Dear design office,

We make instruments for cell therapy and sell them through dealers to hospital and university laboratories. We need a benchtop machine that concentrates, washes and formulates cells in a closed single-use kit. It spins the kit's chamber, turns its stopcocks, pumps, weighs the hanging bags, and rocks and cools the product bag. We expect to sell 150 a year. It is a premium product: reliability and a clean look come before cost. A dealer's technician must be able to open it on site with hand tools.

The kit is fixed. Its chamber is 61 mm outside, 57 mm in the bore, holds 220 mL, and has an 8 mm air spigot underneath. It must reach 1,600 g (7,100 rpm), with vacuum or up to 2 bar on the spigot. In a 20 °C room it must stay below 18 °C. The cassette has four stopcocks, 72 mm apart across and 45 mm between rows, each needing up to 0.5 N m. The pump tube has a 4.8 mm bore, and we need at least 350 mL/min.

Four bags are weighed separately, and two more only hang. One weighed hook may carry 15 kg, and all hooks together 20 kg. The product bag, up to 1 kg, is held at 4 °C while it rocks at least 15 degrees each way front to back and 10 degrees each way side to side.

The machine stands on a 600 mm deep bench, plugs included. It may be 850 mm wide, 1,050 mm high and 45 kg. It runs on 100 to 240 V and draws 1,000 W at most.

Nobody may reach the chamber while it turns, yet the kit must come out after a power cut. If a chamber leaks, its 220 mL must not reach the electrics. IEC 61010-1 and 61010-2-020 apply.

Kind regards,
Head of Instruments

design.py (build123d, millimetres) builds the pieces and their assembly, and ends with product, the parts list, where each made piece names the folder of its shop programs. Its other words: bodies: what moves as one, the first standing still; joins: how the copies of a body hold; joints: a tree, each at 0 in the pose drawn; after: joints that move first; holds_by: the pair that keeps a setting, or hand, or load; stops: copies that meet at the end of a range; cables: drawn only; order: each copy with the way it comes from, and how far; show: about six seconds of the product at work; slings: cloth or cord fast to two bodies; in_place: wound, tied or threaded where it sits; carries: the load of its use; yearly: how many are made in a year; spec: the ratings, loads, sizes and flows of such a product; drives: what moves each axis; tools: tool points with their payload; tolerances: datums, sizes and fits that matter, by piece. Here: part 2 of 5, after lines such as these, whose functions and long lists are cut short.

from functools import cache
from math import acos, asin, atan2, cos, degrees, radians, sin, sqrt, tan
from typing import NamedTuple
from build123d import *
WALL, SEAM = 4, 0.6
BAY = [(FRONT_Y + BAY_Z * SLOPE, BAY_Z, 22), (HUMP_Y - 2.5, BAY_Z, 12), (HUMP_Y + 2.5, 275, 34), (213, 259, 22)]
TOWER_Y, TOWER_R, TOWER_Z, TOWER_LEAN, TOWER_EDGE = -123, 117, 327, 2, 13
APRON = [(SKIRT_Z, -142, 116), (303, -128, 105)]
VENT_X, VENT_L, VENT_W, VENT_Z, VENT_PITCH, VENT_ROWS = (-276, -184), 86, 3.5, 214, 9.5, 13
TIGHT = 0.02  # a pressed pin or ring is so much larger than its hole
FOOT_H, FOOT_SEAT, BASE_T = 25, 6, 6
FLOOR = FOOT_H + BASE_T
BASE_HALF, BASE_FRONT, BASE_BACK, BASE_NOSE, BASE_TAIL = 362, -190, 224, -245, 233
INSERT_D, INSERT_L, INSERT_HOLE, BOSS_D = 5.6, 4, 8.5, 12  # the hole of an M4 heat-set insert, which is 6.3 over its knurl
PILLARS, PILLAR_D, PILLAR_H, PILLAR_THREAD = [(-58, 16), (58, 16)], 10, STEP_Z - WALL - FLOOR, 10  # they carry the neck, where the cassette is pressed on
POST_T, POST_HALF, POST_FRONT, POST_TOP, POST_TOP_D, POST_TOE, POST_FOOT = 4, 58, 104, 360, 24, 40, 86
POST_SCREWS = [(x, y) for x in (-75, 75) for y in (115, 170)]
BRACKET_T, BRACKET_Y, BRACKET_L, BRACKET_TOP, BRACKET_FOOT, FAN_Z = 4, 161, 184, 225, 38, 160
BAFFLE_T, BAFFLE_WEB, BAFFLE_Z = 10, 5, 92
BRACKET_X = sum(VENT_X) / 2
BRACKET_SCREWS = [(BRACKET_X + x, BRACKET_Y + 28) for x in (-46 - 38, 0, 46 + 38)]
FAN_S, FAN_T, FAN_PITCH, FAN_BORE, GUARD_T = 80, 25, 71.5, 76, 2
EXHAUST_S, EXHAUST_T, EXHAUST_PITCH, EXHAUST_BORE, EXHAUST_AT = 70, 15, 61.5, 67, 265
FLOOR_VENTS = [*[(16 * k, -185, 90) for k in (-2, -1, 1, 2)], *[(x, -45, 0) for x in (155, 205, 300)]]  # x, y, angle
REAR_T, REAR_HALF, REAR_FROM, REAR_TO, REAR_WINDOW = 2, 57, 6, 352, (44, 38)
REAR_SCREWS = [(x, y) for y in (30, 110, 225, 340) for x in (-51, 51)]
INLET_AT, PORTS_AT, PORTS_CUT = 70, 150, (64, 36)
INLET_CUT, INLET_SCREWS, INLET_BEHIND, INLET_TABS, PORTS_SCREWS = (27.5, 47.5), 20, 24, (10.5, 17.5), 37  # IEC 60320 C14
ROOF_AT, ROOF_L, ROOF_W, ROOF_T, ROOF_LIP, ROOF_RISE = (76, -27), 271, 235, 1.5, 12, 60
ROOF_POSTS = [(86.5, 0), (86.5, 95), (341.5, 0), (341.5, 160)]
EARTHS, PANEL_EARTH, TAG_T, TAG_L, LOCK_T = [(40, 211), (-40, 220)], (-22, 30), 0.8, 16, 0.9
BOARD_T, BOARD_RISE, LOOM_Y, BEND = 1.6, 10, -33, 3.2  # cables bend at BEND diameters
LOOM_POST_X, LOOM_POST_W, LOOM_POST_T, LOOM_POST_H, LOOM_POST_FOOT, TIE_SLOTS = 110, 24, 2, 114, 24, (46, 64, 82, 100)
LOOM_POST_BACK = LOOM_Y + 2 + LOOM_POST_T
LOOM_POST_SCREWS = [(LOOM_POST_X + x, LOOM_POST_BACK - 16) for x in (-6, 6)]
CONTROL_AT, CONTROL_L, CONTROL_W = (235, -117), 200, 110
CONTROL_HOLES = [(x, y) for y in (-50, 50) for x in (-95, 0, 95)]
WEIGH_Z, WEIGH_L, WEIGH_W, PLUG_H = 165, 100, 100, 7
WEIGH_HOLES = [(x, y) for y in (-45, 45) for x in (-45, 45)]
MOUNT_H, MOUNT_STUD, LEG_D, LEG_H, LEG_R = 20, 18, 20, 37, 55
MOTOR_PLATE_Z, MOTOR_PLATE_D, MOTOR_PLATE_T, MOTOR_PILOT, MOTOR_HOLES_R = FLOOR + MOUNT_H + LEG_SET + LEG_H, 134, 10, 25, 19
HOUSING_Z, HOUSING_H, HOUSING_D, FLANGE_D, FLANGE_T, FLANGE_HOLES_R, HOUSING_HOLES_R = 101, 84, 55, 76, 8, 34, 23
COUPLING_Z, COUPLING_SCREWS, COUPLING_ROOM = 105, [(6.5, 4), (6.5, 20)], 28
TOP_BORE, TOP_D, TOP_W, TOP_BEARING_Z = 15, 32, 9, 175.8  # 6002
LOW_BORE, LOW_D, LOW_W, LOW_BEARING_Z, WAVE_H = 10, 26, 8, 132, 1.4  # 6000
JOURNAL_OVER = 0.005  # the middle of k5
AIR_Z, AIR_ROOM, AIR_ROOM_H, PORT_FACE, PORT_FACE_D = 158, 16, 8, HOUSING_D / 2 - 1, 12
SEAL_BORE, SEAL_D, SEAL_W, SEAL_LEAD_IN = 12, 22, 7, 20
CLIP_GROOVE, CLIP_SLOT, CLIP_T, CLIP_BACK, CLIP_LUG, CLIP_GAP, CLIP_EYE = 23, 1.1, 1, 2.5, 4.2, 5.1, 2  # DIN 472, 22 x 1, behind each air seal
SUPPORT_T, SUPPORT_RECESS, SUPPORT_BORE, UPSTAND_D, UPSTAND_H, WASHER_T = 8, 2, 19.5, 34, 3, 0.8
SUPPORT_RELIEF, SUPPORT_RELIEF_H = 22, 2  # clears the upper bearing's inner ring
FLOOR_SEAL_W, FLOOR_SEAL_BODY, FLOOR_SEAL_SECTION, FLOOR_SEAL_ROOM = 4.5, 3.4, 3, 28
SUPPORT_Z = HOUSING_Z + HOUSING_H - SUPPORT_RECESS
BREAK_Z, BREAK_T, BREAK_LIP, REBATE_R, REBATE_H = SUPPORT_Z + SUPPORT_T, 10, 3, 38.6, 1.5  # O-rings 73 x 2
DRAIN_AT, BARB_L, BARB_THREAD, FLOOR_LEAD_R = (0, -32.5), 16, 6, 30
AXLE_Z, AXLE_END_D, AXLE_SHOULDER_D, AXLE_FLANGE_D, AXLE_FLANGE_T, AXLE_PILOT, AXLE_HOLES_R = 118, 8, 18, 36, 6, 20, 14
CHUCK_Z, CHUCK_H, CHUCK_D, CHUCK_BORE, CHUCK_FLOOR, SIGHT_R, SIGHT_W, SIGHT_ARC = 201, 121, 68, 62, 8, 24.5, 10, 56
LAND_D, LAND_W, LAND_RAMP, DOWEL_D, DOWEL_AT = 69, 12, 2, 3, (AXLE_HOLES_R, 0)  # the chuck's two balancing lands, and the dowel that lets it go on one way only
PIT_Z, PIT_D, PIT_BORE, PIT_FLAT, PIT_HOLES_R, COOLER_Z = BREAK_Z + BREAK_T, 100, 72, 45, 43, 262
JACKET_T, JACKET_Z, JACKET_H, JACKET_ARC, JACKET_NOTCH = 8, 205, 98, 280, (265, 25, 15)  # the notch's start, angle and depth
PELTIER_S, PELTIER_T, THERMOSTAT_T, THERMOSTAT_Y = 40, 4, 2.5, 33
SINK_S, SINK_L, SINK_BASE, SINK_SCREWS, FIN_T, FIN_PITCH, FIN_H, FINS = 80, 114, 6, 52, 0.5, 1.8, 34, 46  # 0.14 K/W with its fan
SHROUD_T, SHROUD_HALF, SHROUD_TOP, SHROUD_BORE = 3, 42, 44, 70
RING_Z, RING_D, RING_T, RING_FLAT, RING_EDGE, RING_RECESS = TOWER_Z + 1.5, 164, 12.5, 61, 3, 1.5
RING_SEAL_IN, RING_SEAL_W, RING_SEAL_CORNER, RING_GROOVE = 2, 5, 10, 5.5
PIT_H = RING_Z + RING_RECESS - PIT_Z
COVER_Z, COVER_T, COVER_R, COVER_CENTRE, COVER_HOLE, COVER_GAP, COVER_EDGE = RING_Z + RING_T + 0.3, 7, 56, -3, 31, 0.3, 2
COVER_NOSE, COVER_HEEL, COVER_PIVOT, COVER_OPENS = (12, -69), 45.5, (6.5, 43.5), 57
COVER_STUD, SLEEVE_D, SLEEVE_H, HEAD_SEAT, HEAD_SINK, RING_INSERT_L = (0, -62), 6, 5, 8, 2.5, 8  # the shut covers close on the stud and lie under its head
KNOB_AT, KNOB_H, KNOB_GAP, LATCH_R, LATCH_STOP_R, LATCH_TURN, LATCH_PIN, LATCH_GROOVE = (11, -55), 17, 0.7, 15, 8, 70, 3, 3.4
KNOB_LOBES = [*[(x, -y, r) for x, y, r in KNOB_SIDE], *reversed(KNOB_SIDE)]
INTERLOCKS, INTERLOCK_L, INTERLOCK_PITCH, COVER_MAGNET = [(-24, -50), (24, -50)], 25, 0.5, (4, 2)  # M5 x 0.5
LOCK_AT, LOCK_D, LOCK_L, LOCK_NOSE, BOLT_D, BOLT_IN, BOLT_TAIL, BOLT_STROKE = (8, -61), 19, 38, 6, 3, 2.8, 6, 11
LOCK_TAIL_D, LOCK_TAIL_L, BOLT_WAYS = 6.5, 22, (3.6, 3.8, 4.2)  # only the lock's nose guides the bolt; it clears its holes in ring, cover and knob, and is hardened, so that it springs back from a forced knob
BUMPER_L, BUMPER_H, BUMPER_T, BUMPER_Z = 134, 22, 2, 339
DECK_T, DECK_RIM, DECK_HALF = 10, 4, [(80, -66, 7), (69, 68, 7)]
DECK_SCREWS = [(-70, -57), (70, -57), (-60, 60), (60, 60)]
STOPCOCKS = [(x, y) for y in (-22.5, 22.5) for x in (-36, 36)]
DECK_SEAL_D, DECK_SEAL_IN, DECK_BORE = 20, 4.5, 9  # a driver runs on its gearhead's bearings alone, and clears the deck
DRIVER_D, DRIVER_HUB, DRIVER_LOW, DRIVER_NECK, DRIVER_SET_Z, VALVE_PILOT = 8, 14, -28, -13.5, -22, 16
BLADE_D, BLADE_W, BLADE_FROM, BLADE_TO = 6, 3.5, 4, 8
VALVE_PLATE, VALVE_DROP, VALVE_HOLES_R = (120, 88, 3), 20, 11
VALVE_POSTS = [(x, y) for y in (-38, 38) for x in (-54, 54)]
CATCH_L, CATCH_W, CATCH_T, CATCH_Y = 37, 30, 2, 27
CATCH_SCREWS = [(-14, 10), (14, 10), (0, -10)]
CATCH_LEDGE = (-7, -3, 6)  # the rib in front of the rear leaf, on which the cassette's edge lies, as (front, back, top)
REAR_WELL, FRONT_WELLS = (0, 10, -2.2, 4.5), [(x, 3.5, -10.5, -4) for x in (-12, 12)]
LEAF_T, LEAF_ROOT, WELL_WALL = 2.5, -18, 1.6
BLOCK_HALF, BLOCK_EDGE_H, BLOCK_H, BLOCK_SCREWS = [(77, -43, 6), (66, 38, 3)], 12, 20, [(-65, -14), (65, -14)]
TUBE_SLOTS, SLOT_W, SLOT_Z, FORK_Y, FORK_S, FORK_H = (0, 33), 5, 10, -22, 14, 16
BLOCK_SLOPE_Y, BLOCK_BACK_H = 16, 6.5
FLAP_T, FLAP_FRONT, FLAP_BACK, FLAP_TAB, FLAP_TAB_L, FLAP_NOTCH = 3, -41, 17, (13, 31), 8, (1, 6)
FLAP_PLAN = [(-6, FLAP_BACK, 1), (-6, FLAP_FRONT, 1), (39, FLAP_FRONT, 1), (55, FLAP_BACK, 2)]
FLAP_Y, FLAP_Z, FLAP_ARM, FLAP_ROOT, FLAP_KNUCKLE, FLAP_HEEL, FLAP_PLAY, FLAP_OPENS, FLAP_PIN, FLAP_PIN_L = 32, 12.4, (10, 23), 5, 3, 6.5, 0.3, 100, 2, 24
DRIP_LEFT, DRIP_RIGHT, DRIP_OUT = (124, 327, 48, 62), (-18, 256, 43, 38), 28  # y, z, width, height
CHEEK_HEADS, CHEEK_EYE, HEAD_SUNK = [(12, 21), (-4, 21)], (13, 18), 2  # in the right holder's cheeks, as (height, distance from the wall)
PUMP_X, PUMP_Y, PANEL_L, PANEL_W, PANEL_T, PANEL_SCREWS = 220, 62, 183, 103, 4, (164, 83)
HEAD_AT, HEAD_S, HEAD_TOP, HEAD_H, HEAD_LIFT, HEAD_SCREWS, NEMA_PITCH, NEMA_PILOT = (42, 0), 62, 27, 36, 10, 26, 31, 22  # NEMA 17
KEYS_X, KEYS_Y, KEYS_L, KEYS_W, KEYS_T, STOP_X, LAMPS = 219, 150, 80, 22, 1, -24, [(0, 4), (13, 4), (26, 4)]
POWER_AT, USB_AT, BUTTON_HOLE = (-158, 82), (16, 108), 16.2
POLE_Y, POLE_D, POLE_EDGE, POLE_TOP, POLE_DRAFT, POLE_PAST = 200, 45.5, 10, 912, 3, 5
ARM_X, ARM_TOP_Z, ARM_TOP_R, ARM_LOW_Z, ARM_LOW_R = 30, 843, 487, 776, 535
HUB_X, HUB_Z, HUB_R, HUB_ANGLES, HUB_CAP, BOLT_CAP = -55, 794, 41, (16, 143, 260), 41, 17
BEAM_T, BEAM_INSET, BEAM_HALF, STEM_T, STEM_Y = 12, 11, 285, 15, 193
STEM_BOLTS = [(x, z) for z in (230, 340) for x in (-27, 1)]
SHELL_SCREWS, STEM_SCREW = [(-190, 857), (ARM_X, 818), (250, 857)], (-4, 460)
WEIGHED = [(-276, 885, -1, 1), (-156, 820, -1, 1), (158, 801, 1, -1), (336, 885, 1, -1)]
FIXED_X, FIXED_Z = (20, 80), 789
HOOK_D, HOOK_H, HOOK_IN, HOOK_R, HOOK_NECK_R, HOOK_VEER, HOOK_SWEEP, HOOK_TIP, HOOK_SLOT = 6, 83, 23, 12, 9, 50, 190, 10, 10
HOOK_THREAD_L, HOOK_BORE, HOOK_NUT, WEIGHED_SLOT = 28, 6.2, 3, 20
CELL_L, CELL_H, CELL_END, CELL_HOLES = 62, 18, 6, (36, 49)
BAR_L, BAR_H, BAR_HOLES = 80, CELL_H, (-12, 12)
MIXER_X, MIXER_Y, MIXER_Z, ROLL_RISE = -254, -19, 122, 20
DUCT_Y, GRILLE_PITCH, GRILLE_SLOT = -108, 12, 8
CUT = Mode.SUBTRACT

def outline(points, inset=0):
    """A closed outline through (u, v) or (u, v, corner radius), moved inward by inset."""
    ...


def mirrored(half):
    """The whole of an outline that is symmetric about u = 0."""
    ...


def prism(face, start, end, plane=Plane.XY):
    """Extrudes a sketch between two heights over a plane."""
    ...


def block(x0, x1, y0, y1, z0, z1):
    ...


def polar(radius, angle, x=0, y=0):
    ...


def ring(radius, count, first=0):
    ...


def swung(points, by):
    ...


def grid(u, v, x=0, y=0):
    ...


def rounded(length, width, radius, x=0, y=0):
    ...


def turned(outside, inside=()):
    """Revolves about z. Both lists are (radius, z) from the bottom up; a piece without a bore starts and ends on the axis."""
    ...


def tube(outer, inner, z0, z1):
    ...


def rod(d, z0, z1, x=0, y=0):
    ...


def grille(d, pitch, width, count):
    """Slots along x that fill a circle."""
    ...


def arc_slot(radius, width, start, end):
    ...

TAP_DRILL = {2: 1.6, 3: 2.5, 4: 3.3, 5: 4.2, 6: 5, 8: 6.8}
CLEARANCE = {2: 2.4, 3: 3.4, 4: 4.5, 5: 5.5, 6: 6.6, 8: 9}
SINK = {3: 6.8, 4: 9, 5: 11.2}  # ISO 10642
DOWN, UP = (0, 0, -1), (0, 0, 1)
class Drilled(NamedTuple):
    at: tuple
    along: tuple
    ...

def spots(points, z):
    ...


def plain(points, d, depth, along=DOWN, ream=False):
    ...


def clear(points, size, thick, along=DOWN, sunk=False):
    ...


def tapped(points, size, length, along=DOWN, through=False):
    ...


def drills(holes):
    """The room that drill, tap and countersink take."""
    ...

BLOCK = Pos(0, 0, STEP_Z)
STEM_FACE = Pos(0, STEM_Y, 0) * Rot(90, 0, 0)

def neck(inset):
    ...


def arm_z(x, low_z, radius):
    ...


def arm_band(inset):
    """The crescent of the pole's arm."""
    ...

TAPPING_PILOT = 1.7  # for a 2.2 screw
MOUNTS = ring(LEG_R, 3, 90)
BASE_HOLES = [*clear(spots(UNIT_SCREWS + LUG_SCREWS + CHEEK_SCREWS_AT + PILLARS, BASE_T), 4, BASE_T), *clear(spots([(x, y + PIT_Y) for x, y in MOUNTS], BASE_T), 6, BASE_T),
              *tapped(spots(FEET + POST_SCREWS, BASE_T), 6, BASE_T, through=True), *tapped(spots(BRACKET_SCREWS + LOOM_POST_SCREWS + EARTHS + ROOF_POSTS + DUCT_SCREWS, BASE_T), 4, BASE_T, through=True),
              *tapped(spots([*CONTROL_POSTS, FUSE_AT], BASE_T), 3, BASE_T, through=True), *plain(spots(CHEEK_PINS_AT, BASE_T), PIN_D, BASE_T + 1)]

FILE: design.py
def base_outline():
    with BuildSketch() as face:
        add(outline(mirrored([(BASE_HALF, BASE_FRONT, 16), (BASE_HALF, BASE_BACK, 16), (75, BASE_BACK, 4), (58, BASE_TAIL, 4)])))
        with BuildSketch(mode=Mode.PRIVATE) as nose:
            with Locations((0, APRON[0][1])):
                Circle(APRON[0][2] - WALL - 3)
            split(bisect_by=Plane((0, BASE_NOSE, 0), z_dir=(0, 1, 0)))
        add(nose.sketch)
        for x, y, turn in FLOOR_VENTS:
            with Locations((x, y)):
                SlotOverall(44, GRILLE_SLOT, rotation=turn, mode=CUT)
        add(Pos(MIXER_X, DUCT_Y) * grille(FAN_BORE, GRILLE_PITCH, GRILLE_SLOT, 6), mode=CUT)
    return face.sketch


def make_base_plate():
    with BuildPart() as part:
        add(prism(base_outline(), 0, BASE_T))
        add(drills(BASE_HOLES), mode=CUT)
    return part.part


def angle(t, upright, foot):
    """The section of a right-angle bend of inside radius t; its outer corner is the origin."""
    return outline([(0, 0, 2 * t), (foot, 0), (foot, t), (t, t, t), (t, upright), (0, upright)])


POST_HOLES = tapped([(x, STEM_Y, WEIGH_Z + z - FLOOR) for x, z in WEIGH_HOLES], 3, POST_T, (0, -1, 0), through=True)
CLINCH_HOLE = 8.7


def make_pole_post():
    """A channel with two feet; z = 0 is the floor."""
    t, top = POST_T, POST_TOP - FLOOR
    with BuildPart() as part:
        add(prism(outline(mirrored([(POST_HALF - t, STEM_Y - t, t), (POST_HALF - t, POST_FRONT), (POST_HALF, POST_FRONT), (POST_HALF, STEM_Y, 2 * t)])), 2 * t, top))
        add(prism(outline([(POST_FRONT, 0), (STEM_Y, 0), (STEM_Y, top), (STEM_Y - POST_TOP_D, top), (POST_FRONT, POST_TOE)]), -99, 99, Plane.YZ), mode=Mode.INTERSECT)
        foot = Pos(POST_HALF - t, 0, 0) * prism(angle(t, 2 * t + 1, POST_FOOT - POST_HALF + t), 3 * t - STEM_Y, -POST_FRONT, Plane.XZ)
        add([foot, mirror(foot, Plane.YZ, mode=Mode.PRIVATE)])
        add([rod(CLEARANCE[6], -1, 9, x, y) for x, y in POST_SCREWS], mode=CUT)
        add([STEM_FACE * rod(CLINCH_HOLE, -1, 9, x, z - FLOOR) for x, z in STEM_BOLTS], mode=CUT)
        add(drills(POST_HOLES), mode=CUT)
    return part.part


BRACKET_HOLES = tapped([(x, 0, z) for c in VENT_X for x, z in grid(FAN_PITCH, FAN_PITCH, c - BRACKET_X, FAN_Z - FLOOR)], 4, BRACKET_T, (0, 1, 0), through=True)


def make_fan_bracket():
    with BuildPart() as part:
        add(prism(angle(BRACKET_T, BRACKET_TOP - FLOOR, BRACKET_FOOT), -BRACKET_L / 2, BRACKET_L / 2, Plane.YZ))
        add([Plane.XZ * rod(FAN_BORE, -9, 1, x - BRACKET_X, FAN_Z - FLOOR) for x in VENT_X], mode=CUT)
        add([rod(CLEARANCE[4], -1, 9, x - BRACKET_X, y - BRACKET_Y) for x, y in BRACKET_SCREWS], mode=CUT)
        add(drills(BRACKET_HOLES), mode=CUT)
    return part.part


def make_fan_baffle():
    """Foam tape on the fan bracket, so that the fans draw room air only; it is drawn as the hump's leaning wall squeezes it."""
    height, (y0, z0, _), (y1, z1, _) = BRACKET_TOP - BAFFLE_Z, *BAY[1:3]
    with BuildPart() as part:
        with BuildSketch():
            add(rounded(BRACKET_L, height, 2, 0, height / 2))
            add(rounded(BRACKET_L - 2 * BAFFLE_WEB, height - 2 * BAFFLE_WEB, 2, 0, height / 2), mode=CUT)
        extrude(amount=BAFFLE_T)
        split(bisect_by=Plane((0, z0 - BAFFLE_Z, BRACKET_Y - y0 - WALL + 0.3), z_dir=(0, y1 - y0, z1 - z0)), keep=Keep.BOTTOM)
    return part.part


PILLAR_HOLES = [*tapped([(0, 0, 0)], 4, PILLAR_THREAD, UP), *tapped([(0, 0, PILLAR_H)], 4, PILLAR_THREAD)]


def make_neck_pillar():
    with BuildPart() as part:
        add(rod(PILLAR_D, 0, PILLAR_H))
        add(drills(PILLAR_HOLES), mode=CUT)
    return part.part


ROOF_HOLES = [(x - ROOF_AT[0], y - ROOF_AT[1]) for x, y in ROOF_POSTS]
ROOF_RELIEF = 2 * ROOF_T + 1


def make_drip_roof():
    """Covers both mains supplies and their terminals; its lips send a drip off to the back and the right. The origin is under its front left corner."""
    with BuildPart() as part:
        add(prism(angle(ROOF_T, ROOF_LIP, ROOF_W), ROOF_RELIEF, ROOF_L, Plane.YZ))
        add(prism(angle(ROOF_T, ROOF_LIP, ROOF_L), -ROOF_W, -ROOF_RELIEF, Plane.XZ))
        add([rod(CLEARANCE[4], -1, 9, x, y) for x, y in ROOF_HOLES], mode=CUT)
    return part.part


def tie_slots():
    with BuildSketch() as face:
        with Locations([(0, z) for z in TIE_SLOTS]):
            SlotOverall(10, 3)
    return face.sketch


def make_loom_post():
    """The loom behind the control board is tied to it."""
    with BuildPart() as part:
        add(prism(angle(LOOM_POST_T, LOOM_POST_H, LOOM_POST_FOOT), -LOOM_POST_W / 2, LOOM_POST_W / 2, Plane.YZ))
        add(prism(tie_slots(), -9, 1, Plane.XZ), mode=CUT)
        add([rod(CLEARANCE[4], -1, 9, x - LOOM_POST_X, LOOM_POST_BACK - y) for x, y in LOOM_POST_SCREWS], mode=CUT)
    return part.part


REAR_FIXINGS = [(k * x, y) for x, y in ((INLET_SCREWS, INLET_AT), (PORTS_SCREWS, PORTS_AT)) for k in (-1, 1)]
EXHAUST_SCREWS = grid(EXHAUST_PITCH, EXHAUST_PITCH, 0, EXHAUST_AT)


def rear_outline():
    with BuildSketch() as face:
        add(rounded(2 * REAR_HALF, REAR_TO - REAR_FROM, 5, 0, (REAR_FROM + REAR_TO) / 2))
        add([rounded(*INLET_CUT, 1, 0, INLET_AT), rounded(*PORTS_CUT, 1, 0, PORTS_AT)], mode=CUT)
        for points, size in (([*REAR_SCREWS, PANEL_EARTH], 4), (REAR_FIXINGS + EXHAUST_SCREWS, 3)):
            with Locations(points):
                Circle(CLEARANCE[size] / 2, mode=CUT)
        add(Pos(0, EXHAUST_AT) * grille(EXHAUST_BORE, 7, 5, 9), mode=CUT)
    return face.sketch


def make_rear_panel():
    return prism(rear_outline(), 0, REAR_T)


def board(length, width, holes):
    with BuildPart() as part:
        with BuildSketch():
            Rectangle(length, width)
            with Locations(holes):
                Circle(1.6, mode=CUT)
        extrude(amount=BOARD_T)
    return part.part


def make_control_board():
    return board(CONTROL_L, CONTROL_W, CONTROL_HOLES)


def make_weighing_board():
    return board(WEIGH_L, WEIGH_W, WEIGH_HOLES)


# ================================================================ centrifuge
LEG_OUTSIDE = [(LEG_D / 2 - 0.5, 0), (LEG_D / 2, 0.5), (LEG_D / 2, LEG_H - 0.5), (LEG_D / 2 - 0.5, LEG_H)]
LEG_THREADS = (17, 13)
LEG_HOLES = plain([(LEG_D / 2, 0, (LEG_H + LEG_THREADS[0] - LEG_THREADS[1]) / 2)], 4, LEG_D + 1, (-1, 0, 0))  # for the bar that turns it


def make_leg():
    low, high = LEG_THREADS
    with BuildPart() as part:
        add(turned(LEG_OUTSIDE, [(3, 0), (3, low), (2.5, low), (2.5, LEG_H - high), (3, LEG_H - high), (3, LEG_H)]))
        add(drills(LEG_HOLES), mode=CUT)
    return part.part


RECESS_Z = HOUSING_Z - MOTOR_PLATE_Z
MOTOR_PLATE_OUTSIDE = [(MOTOR_PLATE_D / 2 - 0.5, 0), (MOTOR_PLATE_D / 2, 0.5), (MOTOR_PLATE_D / 2, MOTOR_PLATE_T - 0.5), (MOTOR_PLATE_D / 2 - 0.5, MOTOR_PLATE_T)]
MOTOR_PLATE_INSIDE = [(MOTOR_PILOT / 2, 0), (MOTOR_PILOT / 2, RECESS_Z), (FLANGE_D / 2, RECESS_Z), (FLANGE_D / 2, MOTOR_PLATE_T - 0.5), (FLANGE_D / 2 + 0.5, MOTOR_PLATE_T)]
MOTOR_PLATE_HOLES = [*clear(spots(MOUNTS, MOTOR_PLATE_T), 6, MOTOR_PLATE_T), *clear(spots(ring(MOTOR_HOLES_R, 4, 45), RECESS_Z), 4, RECESS_Z, sunk=True),
                     *clear(spots(ring(FLANGE_HOLES_R, 4), RECESS_Z), 4, RECESS_Z)]


def make_motor_plate():
    with BuildPart() as part:
        add(turned(MOTOR_PLATE_OUTSIDE, MOTOR_PLATE_INSIDE))
        add(drills(MOTOR_PLATE_HOLES), mode=CUT)
    return part.part


HOUSING_OUTSIDE = [(FLANGE_D / 2 - 0.8, 0), (FLANGE_D / 2 - 0.02, 0.8), (FLANGE_D / 2 - 0.02, FLANGE_T), (HOUSING_D / 2, FLANGE_T), (HOUSING_D / 2, HOUSING_H - 0.5), (HOUSING_D / 2 - 0.5, HOUSING_H)]
SPRING_SEAT, TOP_SEAT, AIR_LOW, AIR_TOP = (z - HOUSING_Z for z in (LOW_BEARING_Z + LOW_W + WAVE_H, TOP_BEARING_Z, AIR_Z - AIR_ROOM_H / 2, AIR_Z + AIR_ROOM_H / 2))
HOUSING_LOW = [(COUPLING_ROOM / 2 + 0.5, 0), (COUPLING_ROOM / 2, 0.5), (COUPLING_ROOM / 2, SPRING_SEAT - 13), (LOW_D / 2, SPRING_SEAT - 11), (LOW_D / 2, SPRING_SEAT),
               (SEAL_D / 2 + 0.4, SPRING_SEAT), (SEAL_D / 2, SPRING_SEAT + 1), (SEAL_D / 2, AIR_LOW)]
HOUSING_TOP = [(SEAL_D / 2, AIR_TOP), (SEAL_D / 2, TOP_SEAT - 2.5), (SEAL_D / 2 + 0.4, TOP_SEAT - 1.5), (TOP_D / 2 - 2, TOP_SEAT - 1.5), (TOP_D / 2 - 2, TOP_SEAT), (TOP_D / 2, TOP_SEAT),
               (TOP_D / 2, HOUSING_H - 1), (TOP_D / 2 + 0.6, HOUSING_H)]
CLIP_GROOVES = [(CLIP_GROOVE, AIR_LOW - SEAL_W - CLIP_SLOT, AIR_LOW - SEAL_W), (CLIP_GROOVE, AIR_TOP + SEAL_W, AIR_TOP + SEAL_W + CLIP_SLOT)]
AIR_PORT = (0, PORT_FACE, AIR_Z - HOUSING_Z)
# Two vents let what passes a seal out before it reaches a bearing
HOUSING_HOLES = [*tapped(spots(ring(FLANGE_HOLES_R, 4), 0), 4, FLANGE_T, UP, through=True), *tapped(spots(ring(HOUSING_HOLES_R, 4, 45), HOUSING_H), 4, 11),
                 *plain([(0, -HOUSING_D / 2, COUPLING_Z + 17 - HOUSING_Z)], 20, HOUSING_D / 2 - 8, (0, 1, 0)), Drilled(AIR_PORT, (0, -1, 0), TAP_DRILL[5], PORT_FACE - 6, 5, 8),
                 *plain([(HOUSING_D / 2, 0, z) for z in (SPRING_SEAT + 2, TOP_SEAT - 2)], 2, HOUSING_D / 2 - 9, (-1, 0, 0))]


def make_bearing_housing():
    with BuildPart() as part:
        add(turned(HOUSING_OUTSIDE, [*HOUSING_LOW, (AIR_ROOM / 2, AIR_LOW), (AIR_ROOM / 2, AIR_TOP), *HOUSING_TOP]))
        add([Plane(AIR_PORT, z_dir=(0, 1, 0)) * rod(PORT_FACE_D, 0, 2), *[rod(*groove) for groove in CLIP_GROOVES], *drills(HOUSING_HOLES)], mode=CUT)
    return part.part


SUPPORT_TOP, COUNTERFACE = SUPPORT_T + UPSTAND_H, CHUCK_Z - AXLE_FLANGE_T - FLOOR_SEAL_W - SUPPORT_Z
SUPPORT_OUTSIDE = [(PIT_D / 2 - 0.5, 0), (PIT_D / 2 - 0.05, 0.5), (PIT_D / 2 - 0.05, SUPPORT_T - 0.5), (PIT_D / 2 - 0.5, SUPPORT_T), (UPSTAND_D / 2, SUPPORT_T),
                   (UPSTAND_D / 2, SUPPORT_TOP - 0.5), (UPSTAND_D / 2 - 0.5, SUPPORT_TOP)]
SUPPORT_INSIDE = [(HOUSING_D / 2 + 0.5, 0), (HOUSING_D / 2 + 0.03, 0.5), (HOUSING_D / 2 + 0.03, SUPPORT_RECESS), (SUPPORT_RELIEF / 2, SUPPORT_RECESS),
                  (SUPPORT_RELIEF / 2, SUPPORT_RECESS + SUPPORT_RELIEF_H), (SUPPORT_BORE / 2, SUPPORT_RECESS + SUPPORT_RELIEF_H)]
FLOOR_SEAL_SEAT = [(SUPPORT_BORE / 2, COUNTERFACE), (FLOOR_SEAL_ROOM / 2, COUNTERFACE), (FLOOR_SEAL_ROOM / 2, SUPPORT_TOP - 0.8), (FLOOR_SEAL_ROOM / 2 + 0.3, SUPPORT_TOP)]
SUPPORT_HOLES = [*clear(spots(ring(HOUSING_HOLES_R, 4, 45) + ring(PIT_HOLES_R, 4, 45), SUPPORT_T), 4, SUPPORT_T), *plain(spots(ring(FLOOR_LEAD_R, 2), SUPPORT_T), 3, SUPPORT_T + 1),
                 *tapped(spots([DRAIN_AT], 0), 6, SUPPORT_T, UP, through=True)]


def make_support_plate():
    """The pit's floor. The V-ring inside its upstand closes it, so that the pit holds what a cracked chamber leaks at rest; it drains at the front, and the two sensors are bedded over the holes of their leads."""
    with BuildPart() as part:
        add(turned(SUPPORT_OUTSIDE, SUPPORT_INSIDE + FLOOR_SEAL_SEAT))
        add(drills(SUPPORT_HOLES), mode=CUT)
    return part.part


BREAK_TOP = BREAK_T + BREAK_LIP
BREAK_OUTSIDE = [(PIT_D / 2 + BREAK_LIP - 0.5, -BREAK_LIP), (PIT_D / 2 + BREAK_LIP, 0.5 - BREAK_LIP), (PIT_D / 2 + BREAK_LIP, BREAK_TOP - 0.5), (PIT_D / 2 + BREAK_LIP - 0.5, BREAK_TOP)]
BREAK_SEAT = [(PIT_D / 2 + 0.5, -BREAK_LIP), (PIT_D / 2, 0.5 - BREAK_LIP), (PIT_D / 2, 0), (REBATE_R, 0), (REBATE_R, REBATE_H), (PIT_BORE / 2, REBATE_H)]
BREAK_INSIDE = [*BREAK_SEAT, *[(r, BREAK_T - z) for r, z in reversed(BREAK_SEAT)]]
BREAK_HOLES = clear(spots(ring(PIT_HOLES_R, 4, 45), BREAK_T), 4, BREAK_T)


def make_thermal_break():
    """Keeps the heat of motor, bearings and seals out of the cooled pit; an O-ring in each face keeps a leak in."""
    with BuildPart() as part:
        add(turned(BREAK_OUTSIDE, BREAK_INSIDE))
        add(drills(BREAK_HOLES), mode=CUT)
    return part.part


AXLE_H, AXLE_SHOULDER, LOW_SEAT = CHUCK_Z - AXLE_Z, TOP_BEARING_Z + TOP_W - AXLE_Z, LOW_BEARING_Z - AXLE_Z
LOW_JOURNAL, TOP_JOURNAL, LEAD_IN_L = LOW_BORE + JOURNAL_OVER, TOP_BORE + JOURNAL_OVER, round((SEAL_BORE - LOW_BORE) / 2 / tan(radians(SEAL_LEAD_IN)), 1)
PILOT_D, FLANGE_UNDER = AXLE_PILOT + JOURNAL_OVER, AXLE_H - AXLE_FLANGE_T
# Ground in one chucking: the coupling's end; the lower journal, the cone that opens the seals' lips and their land, over which no bearing is pressed; the upper journal;
# cone and seat of the floor's V-ring; the face and the pilot that centre the chuck
AXLE_GROUND = [[(AXLE_END_D / 2, 0.5), (AXLE_END_D / 2, LOW_SEAT - 2.5)],
               [(LOW_JOURNAL / 2, LOW_SEAT - 2), (LOW_JOURNAL / 2, LOW_SEAT + LOW_W + 1), (SEAL_BORE / 2, LOW_SEAT + LOW_W + 1 + LEAD_IN_L), (SEAL_BORE / 2, AXLE_SHOULDER - TOP_W - 2)],
               [(TOP_JOURNAL / 2, AXLE_SHOULDER - TOP_W - 1), (TOP_JOURNAL / 2, AXLE_SHOULDER)],
               [(AXLE_SHOULDER_D / 2 - 0.4, AXLE_SHOULDER), (AXLE_SHOULDER_D / 2, AXLE_SHOULDER + 1.1), (AXLE_SHOULDER_D / 2, FLANGE_UNDER)],
               [(AXLE_FLANGE_D / 2, AXLE_H), (PILOT_D / 2, AXLE_H), (PILOT_D / 2, AXLE_H + 2.5)]]
AXLE_OUTSIDE = [(AXLE_END_D / 2 - 0.5, 0), *AXLE_GROUND[0], (LOW_BORE / 2 - 0.5, LOW_SEAT - 2.5), *AXLE_GROUND[1], (TOP_BORE / 2 - 0.5, AXLE_SHOULDER - TOP_W - 2), *AXLE_GROUND[2],
                *AXLE_GROUND[3], (AXLE_FLANGE_D / 2, FLANGE_UNDER), *AXLE_GROUND[4], (AXLE_PILOT / 2 - 0.5, AXLE_H + 3)]
AXLE_GROOVE = (9.6, LOW_SEAT - 1.1, LOW_SEAT)  # DIN 471, 10 x 1
# From the top: seat of an O-ring 7.5 x 2, socket for the chamber's 8 mm air spigot, air bore; each as (diameter, depth)
AXLE_BORES = [(11.3, 2.5), (8.2, 12), (4, AXLE_H + 3 + AXLE_Z - AIR_Z + 2)]
AXLE_HOLES = [*tapped(spots(ring(AXLE_HOLES_R, 4, 45), AXLE_H), 4, AXLE_FLANGE_T, through=True), *plain(spots([DOWEL_AT], AXLE_H), DOWEL_D - TIGHT, 7.2, ream=True),
              *[Drilled((0, k * SEAL_BORE / 2, AIR_Z - AXLE_Z), (0, -k, 0), 3, SEAL_BORE / 2, sink=4.5) for k in (-1, 1)]]


def make_axle():
    with BuildPart() as part:
        add(turned([(0, 0), *AXLE_OUTSIDE, (0, AXLE_H + 3)]))
        add([rod(d, AXLE_H + 3 - depth, AXLE_H + 4) for d, depth in AXLE_BORES[:2]], mode=CUT)
        add([tube(20, *AXLE_GROOVE), *drills(plain([(0, 0, AXLE_H + 3)], *AXLE_BORES[2]) + AXLE_HOLES)], mode=CUT)
    return part.part


CHUCK_LAND = [(LAND_D / 2 - 0.5, 0), (LAND_D / 2, 0.5), (LAND_D / 2, LAND_W), (CHUCK_D / 2, LAND_W + LAND_RAMP)]
CHUCK_OUTSIDE = [*CHUCK_LAND, *[(r, CHUCK_H - z) for r, z in reversed(CHUCK_LAND)]]
CHUCK_INSIDE = [(AXLE_PILOT / 2 + 0.3, 0), (AXLE_PILOT / 2, 0.3), (AXLE_PILOT / 2, 3.1), (4.25, 3.1), (4.25, CHUCK_FLOOR), (CHUCK_BORE / 2, CHUCK_FLOOR),
                (CHUCK_BORE / 2, CHUCK_H - 3), (CHUCK_BORE / 2 + 1, CHUCK_H)]
CHUCK_HOLES = [*clear(spots(ring(AXLE_HOLES_R, 4, 45), CHUCK_FLOOR), 4, CHUCK_FLOOR, sunk=True), *plain(spots([DOWEL_AT], 0), DOWEL_D + 0.1, 5, UP)]
# A 61 mm chamber squeezes the O-ring 61 x 2.5 in this groove by 12 %: it grips with about 45 N, and drives with 1.4 N m
GRIP_GROOVE = (65.4, CHUCK_H - 11.3, CHUCK_H - 8)


def sight_windows():
    """The piston sensor sees through them for 88 % of a turn."""
    return [arc_slot(SIGHT_R, SIGHT_W, a - SIGHT_ARC / 2, a + SIGHT_ARC / 2) for a in range(0, 360, 90)]


def make_chuck():
    """It is balanced on its axle to grade G 2.5 (1.2 g mm), by milling its two lands, each of which can give 20 g mm."""
    with BuildPart() as part:
        add(turned(CHUCK_OUTSIDE, CHUCK_INSIDE))
        add([rod(*GRIP_GROOVE), *[prism(window, 0, CHUCK_FLOOR) for window in sight_windows()], *drills(CHUCK_HOLES)], mode=CUT)
    return part.part


PIT_OUTSIDE = [(PIT_D / 2 - 0.5, 0), (PIT_D / 2 - 0.05, 0.5), (PIT_D / 2 - 0.05, PIT_H - 0.5), (PIT_D / 2 - 0.5, PIT_H)]
PIT_INSIDE = [(PIT_BORE / 2 + 0.5, 0), (PIT_BORE / 2, 0.5), (PIT_BORE / 2, PIT_H - 0.5), (PIT_BORE / 2 + 0.5, PIT_H)]

PIT_HOLES = [*tapped(spots(ring(PIT_HOLES_R, 4, 45), 0), 4, 12, UP), *tapped(spots(ring(PIT_HOLES_R, 4, 45), PIT_H), 4, 10),
             *tapped([(0, PIT_FLAT, COOLER_Z - PIT_Z + k * SINK_SCREWS) for k in (-1, 1)], 4, 5.5, (0, -1, 0))]  # blind, so that no leak gets out along a screw


def make_pit():
    with BuildPart() as part:
        add(turned(PIT_OUTSIDE, PIT_INSIDE))
        split(bisect_by=Plane((0, PIT_FLAT, 0), z_dir=(0, -1, 0)))
        add(drills(PIT_HOLES), mode=CUT)
    return part.part


def jacket_sector(start, arc, low, high):
    with BuildPart() as part:
        with BuildSketch(Plane.XZ.rotated((0, 0, start))):
            with Locations((PIT_D / 2, low)):
                Rectangle(JACKET_T, high - low, align=(Align.MIN, Align.MIN))
        revolve(axis=Axis.Z, revolution_arc=arc)
    return part.part


def make_pit_jacket():
    """The notch clears the cover lock."""
    start, arc, depth = JACKET_NOTCH
    with BuildPart() as part:
        add(jacket_sector(270 - JACKET_ARC / 2, JACKET_ARC, 0, JACKET_H))
        add(jacket_sector(start, arc, JACKET_H - depth, JACKET_H + 1), mode=CUT)
    return part.part


SINK_EARS = [(0, k * SINK_SCREWS) for k in (-1, 1)]
SINK_HOLES = clear(spots(SINK_EARS, SINK_BASE), 4, SINK_BASE)
SHROUD_HOLES = [*clear(spots(SINK_EARS, SINK_BASE + SHROUD_T), 4, SHROUD_T), *tapped(spots(grid(FAN_PITCH, FAN_PITCH), SHROUD_TOP), 4, SHROUD_T, through=True)]
FIRST_FIN = -(FINS - 1) * FIN_PITCH / 2


def cooler_frame_outline():
    """Foam that locates the pit's Peltier element and both sensors, and keeps dew off them; their leads leave to the right."""
    with BuildSketch() as face:
        RectangleRounded(SINK_S, SINK_L, 3)
        for y, size, slot in ((0, (PELTIER_S, PELTIER_S), 6), (-THERMOSTAT_Y, (11, 15), 3), (THERMOSTAT_Y, (11, 15), 3)):
            add([rounded(*size, 0.5, 0, y), rounded(SINK_S, slot, 0.5, SINK_S / 2, y)], mode=CUT)
        with Locations(SINK_EARS):
            Circle(2.1, mode=CUT)
    return face.sketch


def make_cooler_insulation():
    return prism(cooler_frame_outline(), 0, PELTIER_T)


def make_heat_sink():
    with BuildPart() as part:
        add(block(-SINK_S / 2, SINK_S / 2, -SINK_L / 2, SINK_L / 2, 0, SINK_BASE))
        with BuildSketch(Plane.XY.offset(SINK_BASE)):
            with GridLocations(0, FIN_PITCH, 1, FINS):
                Rectangle(SINK_S, FIN_T)
        extrude(amount=FIN_H)
        add(drills(SINK_HOLES), mode=CUT)
    return part.part


def make_sink_shroud():
    """A hat over the fins; it carries the fan and leads all its air through them."""
    t, outer = SHROUD_T, SHROUD_HALF + SHROUD_T
    half = [(SHROUD_HALF, SHROUD_TOP - t, t), (SHROUD_HALF, SINK_BASE, 2 * t), (SINK_L / 2, SINK_BASE), (SINK_L / 2, SINK_BASE + t), (outer, SINK_BASE + t, t), (outer, SHROUD_TOP, 2 * t)]
    with BuildPart() as part:
        add(prism(outline(mirrored(half)), -SINK_S / 2, SINK_S / 2, Plane.YZ))
        add([rod(SHROUD_BORE, SINK_BASE, SHROUD_TOP), *drills(SHROUD_HOLES)], mode=CUT)
    return part.part


COVER_PIVOTS = [(-COVER_PIVOT[0], COVER_PIVOT[1]), COVER_PIVOT]
COVER_POSTS = [*COVER_PIVOTS, COVER_STUD]
RING_OUTSIDE = [(RING_D / 2 - 0.5, 0), (RING_D / 2, 0.5), (RING_D / 2, RING_T, RING_EDGE)]
RING_INSIDE = [(PIT_D / 2 + 0.6, 0), (PIT_D / 2 + 0.1, 0.5), (PIT_D / 2 + 0.1, RING_RECESS), (PIT_BORE / 2, RING_RECESS), (PIT_BORE / 2, RING_T - 1), (PIT_BORE / 2 + 1, RING_T)]
RING_HOLES = [*clear(spots(ring(PIT_HOLES_R, 4, 45), RING_T), 4, RING_T, sunk=True), *plain(spots(COVER_POSTS, RING_T), INSERT_D, INSERT_HOLE),
              *[Drilled(p, DOWN, 5 - INTERLOCK_PITCH, RING_T + 2, 5, RING_T + 1, pitch=INTERLOCK_PITCH) for p in spots(INTERLOCKS, RING_T)],
              *tapped(spots([LOCK_AT], 0), 6, LOCK_NOSE + 1.5, UP), *plain(spots([LOCK_AT], RING_T), BOLT_WAYS[0], RING_T / 2)]


def ring_seal_edge(inset):
    """The ring's outline moved inward from the gasket's outer edge."""
    with BuildSketch() as face:
        Circle(RING_D / 2 - RING_SEAL_IN - inset)
        split(bisect_by=Plane((0, RING_FLAT - RING_SEAL_IN - inset, 0), z_dir=(0, -1, 0)))
        fillet(face.vertices().group_by(Axis.Y)[-1], RING_SEAL_CORNER - inset)
    return face.sketch


def ring_seal_outline():
    with BuildSketch() as face:
        add(ring_seal_edge(0))
        add(ring_seal_edge(RING_SEAL_W), mode=CUT)
    return face.sketch


def make_pit_ring():
    with BuildPart() as part:
        add(turned(RING_OUTSIDE, RING_INSIDE))
        split(bisect_by=Plane((0, RING_FLAT, 0), z_dir=(0, -1, 0)))
        add([prism(ring_seal_outline(), 0, RING_GROOVE), *drills(RING_HOLES)], mode=CUT)
    return part.part


def make_ring_gasket():
    """Closes the gap between pit ring and tower, and lets the centrifuge move on its mounts; it is drawn nearly as the covers squeeze it."""
    return prism(ring_seal_outline(), TOWER_Z - RING_Z - 1, RING_GROOVE)


LATCH_PIN_AT = polar(LATCH_R, 180, *KNOB_AT)
LATCH_STOP_AT = polar(LATCH_STOP_R, LATCH_TURN / 2, *KNOB_AT)
SHOULDER_D, SHOULDER_L, SHOULDER_SINK = 4, 6, 3.2  # shoulder screw 4 x 6, M3
KNOB_RECESS_D, KNOB_RECESS = 6, SHOULDER_SINK + SHOULDER_L - COVER_T - KNOB_GAP


def cover_rim(side):
    """The chamfered outer edge of a pit cover, from the nose round to the heel; the straight runs out of the round."""
    x, y = COVER_NOSE[0], COVER_NOSE[1] - COVER_CENTRE
    shoulder = degrees(atan2(y, x) + acos(COVER_R / sqrt(x**2 + y**2)))
    points = [polar(COVER_R, a, 0, COVER_CENTRE) for a in (shoulder, 20, 79)]
    return [(side * x, y) for x, y in [(COVER_GAP, COVER_NOSE[1]), COVER_NOSE, *points]]


def cover_outline(side):
    tip, nose, *round_part = cover_rim(side)
    with BuildSketch() as face:
        with BuildLine():
            Polyline(round_part[-1], (tip[0], COVER_HEEL), tip, nose, round_part[0])
            ThreePointArc(*round_part)
        make_face()
        Circle(COVER_HOLE / 2, mode=CUT)
    return face.sketch


def cover_chamfer():
    """Both covers as one chamfered disc."""
    _, nose, (x, y), *_ = cover_rim(1)
    with BuildPart() as part:
        with BuildSketch():
            with BuildLine():
                Polyline((x, y), nose, (-nose[0], nose[1]), (-x, y))
                ThreePointArc((x, y), (0, COVER_CENTRE + COVER_R), (-x, y))
            make_face()
        extrude(amount=COVER_T, dir=(0, 0, 1))
        chamfer(part.edges().group_by(Axis.Z)[-1], COVER_EDGE)
    return part.part


MAGNET_SEAT = [size + 0.1 for size in COVER_MAGNET]
BOLT_WAY = plain(spots([LOCK_AT], COVER_T), BOLT_WAYS[1], COVER_T + 1.2)


def pit_cover(side):
    x, y = side * COVER_PIVOT[0], COVER_PIVOT[1]
    with BuildPart() as part:
        add(cover_chamfer())
        add(prism(outline([(side * COVER_GAP, -99), (side * 99, -99), (side * 99, 99), (cover_rim(side)[-1][0], 99), cover_rim(side)[-1], (side * COVER_GAP, COVER_HEEL)]), 0, COVER_T), mode=Mode.INTERSECT)
        add([rod(COVER_HOLE, -1, COVER_T + 1), rod(SLEEVE_D, -1, COVER_T, x, y), rod(SLEEVE_D + 0.1, -1, COVER_T, *COVER_STUD)], mode=CUT)
        add([rod(HEAD_SEAT, COVER_T - HEAD_SINK, COVER_T + 1, *p) for p in ((x, y), COVER_STUD)], mode=CUT)
        add(rod(LATCH_PIN - TIGHT, -1, COVER_T + 1, *(LATCH_STOP_AT if side > 0 else LATCH_PIN_AT)), mode=CUT)
        add(rod(MAGNET_SEAT[0], -1, MAGNET_SEAT[1], *INTERLOCKS[side > 0]), mode=CUT)
        if side > 0:
            add([rod(SHOULDER_D + 0.03, -1, COVER_T + 1, *KNOB_AT), rod(HEAD_SEAT, -1, SHOULDER_SINK, *KNOB_AT), *drills(BOLT_WAY)], mode=CUT)
    return part.part


def make_left_pit_cover():
    return pit_cover(-1)


def make_right_pit_cover():
    return pit_cover(1)


KNOB_GROOVES = [(LATCH_R, 115, 180), (LATCH_STOP_R, -LATCH_TURN / 2, LATCH_TURN / 2)]  # the catch and the stop
KNOB_GROOVE_H = 3.5
# The catch's outer wall runs out straight, and draws in a cover that stands up to 2.8 ajar
KNOB_FLARE = [(-LATCH_R - LATCH_GROOVE / 2, 0), (-LATCH_R, 0), (4 - LATCH_R, 14), (-LATCH_R - LATCH_GROOVE / 2, 14)]
KNOB_HOLES = [*tapped([(0, 0, KNOB_RECESS)], 3, 9, UP), *plain([(LOCK_AT[0] - KNOB_AT[0], LOCK_AT[1] - KNOB_AT[1], 0)], BOLT_WAYS[2], BOLT_IN + 1, UP)]


def make_latch_knob():
    with BuildPart() as part:
        add(prism(outline(KNOB_LOBES), 0, KNOB_H))
        chamfer(part.edges().group_by(Axis.Z)[-1], 1)
        add([prism(arc_slot(radius, LATCH_GROOVE, start, end), 0, KNOB_GROOVE_H) for radius, start, end in KNOB_GROOVES], mode=CUT)
        add([prism(outline(KNOB_FLARE), 0, KNOB_GROOVE_H), rod(KNOB_RECESS_D, 0, KNOB_RECESS), *drills(KNOB_HOLES)], mode=CUT)
    return part.part


def make_cover_bumper():
    return prism(rounded(BUMPER_L, BUMPER_H, 0.5), 0, BUMPER_T)


# ================================================================ valve deck and sensors
CATCHES = [Pos(0, CATCH_Y, -CATCH_T), Pos(0, -CATCH_Y, -CATCH_T)]
CATCH_SCREWS_AT = [(x, y + k * CATCH_Y) for k in (1, -1) for x, y in CATCH_SCREWS]
DECK_TOP_HOLES = [*clear(spots(DECK_SCREWS, 0), 4, DECK_RIM, sunk=True), *tapped(spots(CATCH_SCREWS_AT, -CATCH_T), 2, 5)]
DECK_LOW_HOLES = tapped(spots(VALVE_POSTS, -DECK_T), 4, 6.5, UP)


def catch_pocket(y):
    return rounded(CATCH_L + 0.6, CATCH_W + 0.6, 3.3, 0, y)


def well_outline(well, more, y=0):
    x, half, front, back = well
    return rounded(2 * (half + 1.2 + more), back - front + 2 * more, 1.4 + more, x, y + (front + back) / 2)


def well_slots():
    return [well_outline(well, WELL_WALL + 0.3, y) for wells, y in (([REAR_WELL], CATCH_Y), (FRONT_WELLS, -CATCH_Y)) for well in wells]


def make_valve_deck():
    with BuildPart() as part:
        add([prism(outline(mirrored(DECK_HALF)), -DECK_RIM, 0), prism(rounded(*VALVE_PLATE[:2], 5), -DECK_T, 0)])
        add([prism(catch_pocket(y), -CATCH_T, 1) for y in (-CATCH_Y, CATCH_Y)], mode=CUT)
        add([prism(slot, -DECK_T - 1, 0) for slot in well_slots()], mode=CUT)
        for x, y in STOPCOCKS:
            add([rod(DECK_SEAL_D, -DECK_SEAL_IN, 1, x, y), rod(DECK_BORE, -DECK_T - 1, 0, x, y)], mode=CUT)
        add(drills(DECK_TOP_HOLES + DECK_LOW_HOLES), mode=CUT)
    return part.part


VALVE_SCREWS = [(x + u, y + v) for x, y in STOPCOCKS for u, v in ring(VALVE_HOLES_R, 4, 45)]
VALVE_HOLES = [*plain(spots(VALVE_SCREWS, VALVE_PLATE[2]), 3.2, VALVE_PLATE[2] + 1), *plain(spots(STOPCOCKS, VALVE_PLATE[2]), VALVE_PILOT + 0.05, VALVE_PLATE[2] + 2, ream=True)]


def valve_outline():
    with BuildSketch() as face:
        RectangleRounded(*VALVE_PLATE[:2], 5)
        for points, d in ((STOPCOCKS, VALVE_PILOT - 2), (VALVE_POSTS, CLEARANCE[4])):
            with Locations(points):
                Circle(d / 2, mode=CUT)
    return face.sketch


def make_valve_motor_plate():
    with BuildPart() as part:
        add(prism(valve_outline(), 0, VALVE_PLATE[2]))
        add(drills(VALVE_HOLES), mode=CUT)
    return part.part


DRIVER_OUTSIDE = [(DRIVER_HUB / 2 - 0.5, DRIVER_LOW), (DRIVER_HUB / 2, DRIVER_LOW + 0.5), (DRIVER_HUB / 2, DRIVER_NECK), (DRIVER_D / 2 - 0.02, DRIVER_NECK), (DRIVER_D / 2 - 0.02, 1.5),
                  (DRIVER_D / 2 - 0.6, 2.5), (BLADE_D / 2, 2.5), (BLADE_D / 2, BLADE_TO - 0.5), (BLADE_D / 2 - 0.5, BLADE_TO)]
DRIVER_BORE = plain([(0, 0, DRIVER_LOW)], 6, 12, UP, ream=True)
DRIVER_HOLES = [Drilled((DRIVER_HUB / 2, 0, DRIVER_SET_Z), (-1, 0, 0), TAP_DRILL[3], 6.5, 3, 5.5)]


def make_stopcock_driver():
    with BuildPart() as part:
        add(turned([(0, DRIVER_LOW), *DRIVER_OUTSIDE, (0, BLADE_TO)]))
        add([block(*sorted((k * BLADE_W / 2, k * 9)), -9, 9, BLADE_FROM, BLADE_TO + 1) for k in (-1, 1)], mode=CUT)
        add(drills(DRIVER_BORE + DRIVER_HOLES), mode=CUT)
    return part.part


def catch(wells, leaf):
    with BuildPart() as part:
        add([prism(rounded(CATCH_L, CATCH_W, 3), 0, CATCH_T), *[prism(well_outline(well, WELL_WALL), LEAF_ROOT - 3, 1) for well in wells]])
        add([*[prism(well_outline(well, 0), LEAF_ROOT, CATCH_T + 1) for well in wells], *[rod(CLEARANCE[2], -1, CATCH_T + 1, x, y) for x, y in CATCH_SCREWS]], mode=CUT)
        add([prism(outline(leaf), x - half, x + half, Plane.YZ) for x, half, *_ in wells])
    return part.part


def make_rear_catch():
    """A leaf that the cassette's edge bends back and snaps under; the well's back stops it when a thumb frees the cassette."""
    front, back, top = CATCH_LEDGE
    with BuildPart() as part:
        add(catch([REAR_WELL], [(0, LEAF_ROOT - 1), (LEAF_T, LEAF_ROOT - 1), (LEAF_T, 13, 6), (13.5, 28.5, 1), (10.5, 30.5, 1), (-0.5, 17.5, 3), (-4, 12, 1), (-4, 10, 0.5), (-1, 10, 0.5),
                                (-1, 0), (0, -4)]))
        add(prism(outline([(front, 1), (back, 1), (back, top, 1), (front, top, 1.5)]), -REAR_WELL[1], REAR_WELL[1], Plane.YZ))
    return part.part


def make_front_catch():
    """Two leaves with barbs of 2 mm, ramped on both sides: the cassette goes straight down over the drivers, and lifts straight off."""
    return catch(FRONT_WELLS, [(-5 - LEAF_T, LEAF_ROOT - 1), (-5, LEAF_ROOT - 1), (-5, 8.5), (-3, 10.5, 0.5), (-3, 11.3, 0.5), (-5.7, 16, 1), (-9.5, 16, 1.5), (-9.5, 5), (-5 - LEAF_T, 1)])


def block_crown(rise):
    """The block's arched section, run through from the flap's tab to the block's back."""
    (half, *_), (_, back, _) = BLOCK_HALF
    with BuildPart() as part:
        with BuildSketch(Plane.XZ.offset(-back)):
            with BuildLine():
                ThreePointArc((-half, BLOCK_EDGE_H + rise), (0, BLOCK_H + rise), (half, BLOCK_EDGE_H + rise))
                Polyline((half, BLOCK_EDGE_H + rise), (half, 0), (-half, 0), (-half, BLOCK_EDGE_H + rise))
            make_face()
        extrude(amount=back - FLAP_FRONT + FLAP_TAB_L + 1, dir=(0, -1, 0))
    return part.part


FLAP_STOP = FLAP_KNUCKLE + FLAP_PLAY  # from the pin to the wall that the arm's heel meets


def make_sensor_block():
    (_, front, _), (_, back, _) = BLOCK_HALF
    ears, top = (TUBE_SLOTS[0] + SLOT_W / 2, TUBE_SLOTS[1] - SLOT_W / 2), FLAP_Z + FLAP_KNUCKLE
    ear = [(FLAP_Y + u, *rest) for u, *rest in mirrored([(FLAP_KNUCKLE, BLOCK_BACK_H), (FLAP_KNUCKLE, top, FLAP_KNUCKLE - 0.1)])]
    pocket = [(FLAP_ROOT - 1, BLOCK_H + 1), (FLAP_ROOT - 1, BLOCK_H - 3), (FLAP_Y - FLAP_STOP, FLAP_Z - FLAP_KNUCKLE), (FLAP_Y - FLAP_STOP, -1), (back + 1, -1), (back + 1, BLOCK_H + 1)]
    with BuildPart() as part:
        add(block_crown(0))
        add(prism(outline(mirrored(BLOCK_HALF)), 0, 30), mode=Mode.INTERSECT)
        fillet(part.faces().sort_by(Axis.Z)[-1].edges(), 2)
        add(prism(outline([(BLOCK_SLOPE_Y, BLOCK_H + 1), (back + 1, BLOCK_BACK_H), (back + 1, BLOCK_H + 1)]), -99, 99, Plane.YZ), mode=CUT)
        add(BLOCK.inverse() * neck(0), mode=CUT)
        add(prism(outline(ear), *ears, Plane.YZ))
        add([prism(outline(pocket), FLAP_ARM[0] - FLAP_PLAY, FLAP_ARM[1] + FLAP_PLAY, Plane.YZ), Plane.YZ * rod(FLAP_PIN + 0.1, *TUBE_SLOTS, FLAP_Y, FLAP_Z)], mode=CUT)
        for x in TUBE_SLOTS:
            add(prism(rounded(SLOT_W, 40, SLOT_W / 2 - 0.1, x, SLOT_Z + 20), -back - 1, 1 - front, Plane.XZ), mode=CUT)
            add(prism(rounded(FORK_S + 0.2, FORK_S + 0.2, 0.5, x, FORK_Y), -1, FORK_H), mode=CUT)
        add([*drills(clear(spots(BLOCK_SCREWS, BLOCK_EDGE_H), 4, BLOCK_EDGE_H, sunk=True)), *[rod(SINK[4], BLOCK_EDGE_H, 30, x, y) for x, y in BLOCK_SCREWS]], mode=CUT)
        add([rod(9, -1, 3, x, y) for x, y in PILLARS], mode=CUT)
    return part.part


def flap_outline():
    (left, right), (width, depth) = FLAP_TAB, FLAP_NOTCH
    with BuildSketch() as face:
        add([outline(FLAP_PLAN), rounded(right - left, 2 * FLAP_TAB_L, 1, (left + right) / 2, FLAP_FRONT)])
        with Locations([(x, FLAP_FRONT) for x in (left - width / 2, right + width / 2)]):
            Rectangle(width, 2 * depth, mode=CUT)
    return face.sketch


def make_sensor_flap():
    """Shades the sensors and keeps both lines in their slots; it has the block's origin. Opened, it leans back on its heel."""
    arm = [(FLAP_ROOT, BLOCK_H + 1), (FLAP_ROOT, BLOCK_H - 2.5), polar(FLAP_KNUCKLE, 255, FLAP_Y, FLAP_Z), polar(FLAP_KNUCKLE, 70, FLAP_Y, FLAP_Z), (FLAP_BACK, BLOCK_H + 1)]
    heel = swung([(-FLAP_STOP, 0), (-FLAP_STOP, -FLAP_HEEL), (0.5, -FLAP_HEEL), (FLAP_KNUCKLE - 0.1, 0)], FLAP_OPENS)
    with BuildPart() as part:
        add(block_crown(FLAP_T))
        add(block_crown(0.05), mode=CUT)
        add(prism(flap_outline(), 0, 30), mode=Mode.INTERSECT)
        add([prism(outline(side), *FLAP_ARM, Plane.YZ) for side in (arm, [(FLAP_Y + y, FLAP_Z + z) for y, z in heel])])
        add(Plane.YZ * rod(2 * FLAP_KNUCKLE, *FLAP_ARM, FLAP_Y, FLAP_Z))
        add(Plane.YZ * rod(FLAP_PIN + 0.2, *TUBE_SLOTS, FLAP_Y, FLAP_Z), mode=CUT)
    return part.part


def drip_holder(size, slot):
    """A fork for an upright drip chamber; z stands out from the wall."""
    width, height = size[2:]
    half = [(width / 2, 0), (width / 2, DRIP_OUT, 6), (slot / 2 - 1, DRIP_OUT, 3), (slot / 2, 8, slot / 2 - 5.5)]
    with BuildPart() as part:
        add(prism(outline(mirrored(half)), -height / 2, height / 2, Plane.XZ))
        add(drills(clear([(0, k * (height / 2 - 7), 8) for k in (-1, 1)], 4, 8, sunk=True)), mode=CUT)
        add(rod(8.1, -1, 9), mode=CUT)
    return part.part


def make_left_drip_holder():
    return drip_holder(DRIP_LEFT, 18)


CHEEK_SEATS = [Pos(HEAD_SUNK - DRIP_RIGHT[2] / 2, y, z) * Rot(0, -90, 0) for y, z in CHEEK_HEADS]


def make_right_drip_holder():
    slot = 19
    with BuildPart() as part:
        add(drip_holder(DRIP_RIGHT, slot))
        add([p * rod(*size) for p in CHEEK_SEATS for size in ((4.4, 0, HEAD_SUNK + 1), (TAPPING_PILOT, -8, 0))], mode=CUT)
        add(Plane.YZ * rod(3.5, 0, slot / 2 + 3, *CHEEK_EYE), mode=CUT)
    return part.part


# ================================================================ console
HEAD_SCREWS_AT = [(HEAD_AT[0] + k * HEAD_SCREWS, HEAD_AT[1]) for k in (-1, 1)]
NEMA_SCREWS = grid(NEMA_PITCH, NEMA_PITCH, *HEAD_AT)
PANEL_HOLES = [*clear(spots(grid(*PANEL_SCREWS), PANEL_T), 4, PANEL_T, sunk=True), *clear(spots(NEMA_SCREWS, PANEL_T), 3, PANEL_T, sunk=True), *clear(spots(HEAD_SCREWS_AT, PANEL_T), 3, PANEL_T)]


def panel_outline():
    with BuildSketch() as face:
        RectangleRounded(PANEL_L, PANEL_W, 8)
        with Locations(HEAD_AT):
            Circle(NEMA_PILOT / 2 + 0.15, mode=CUT)
    return face.sketch


def make_pump_panel():
    with BuildPart() as part:
        add(prism(panel_outline(), 0, PANEL_T))
        add(drills(PANEL_HOLES), mode=CUT)
    return part.part


def key_outline():
    with BuildSketch() as face:
        RectangleRounded(KEYS_L, KEYS_W, 4)
        with Locations((STOP_X, 0)):
            Circle(BUTTON_HOLE / 2, mode=CUT)
        with Locations(LAMPS):
            Circle(1.6, mode=CUT)
    return face.sketch


def make_key_plate():
    return prism(key_outline(), 0, KEYS_T)


# ================================================================ pole
HUB_BOLTS = [polar(HUB_R, a, HUB_X, HUB_Z) for a in HUB_ANGLES]
CELL_SCREWS = [(x + way * u, z + CELL_H / 2) for x, z, _, way in WEIGHED for u in CELL_HOLES]
BAR_AT = (sum(FIXED_X) / 2, FIXED_Z)
BAR_SCREWS = [(BAR_AT[0] + x, BAR_AT[1] + BAR_H / 2) for x in BAR_HOLES]
BEAM_HOLES = [*tapped(spots(HUB_BOLTS, BEAM_T), 8, BEAM_T, through=True), *tapped(spots(CELL_SCREWS + BAR_SCREWS, BEAM_T), 4, BEAM_T, through=True),
              *clear(spots(SHELL_SCREWS, BEAM_T), 4, BEAM_T)]
STEM_HOLES = [*clear(spots(HUB_BOLTS, STEM_T), 8, STEM_T), *clear(spots(STEM_BOLTS, STEM_T), 6, STEM_T), *clear(spots([STEM_SCREW], STEM_T), 4, STEM_T)]
HOOK_SLOTS = [(x, arm_z(x, ARM_LOW_Z, ARM_LOW_R), HOOK_SLOT if x in FIXED_X else WEIGHED_SLOT) for x in sorted([*FIXED_X, *[hook[0] for hook in WEIGHED]])]


def beam_outline():
    with BuildSketch() as face:
        add(arm_band(BEAM_INSET))
        with Locations((ARM_X, POLE_TOP)):
            Rectangle(2 * BEAM_HALF, 400, mode=Mode.INTERSECT)
        add(outline([(HUB_X - 26, HUB_Z + 20), (HUB_X - 22, HUB_Z - 52, 10), (HUB_X + 10, HUB_Z - 50, 10), (HUB_X + 30, HUB_Z + 10)]))
    return face.sketch
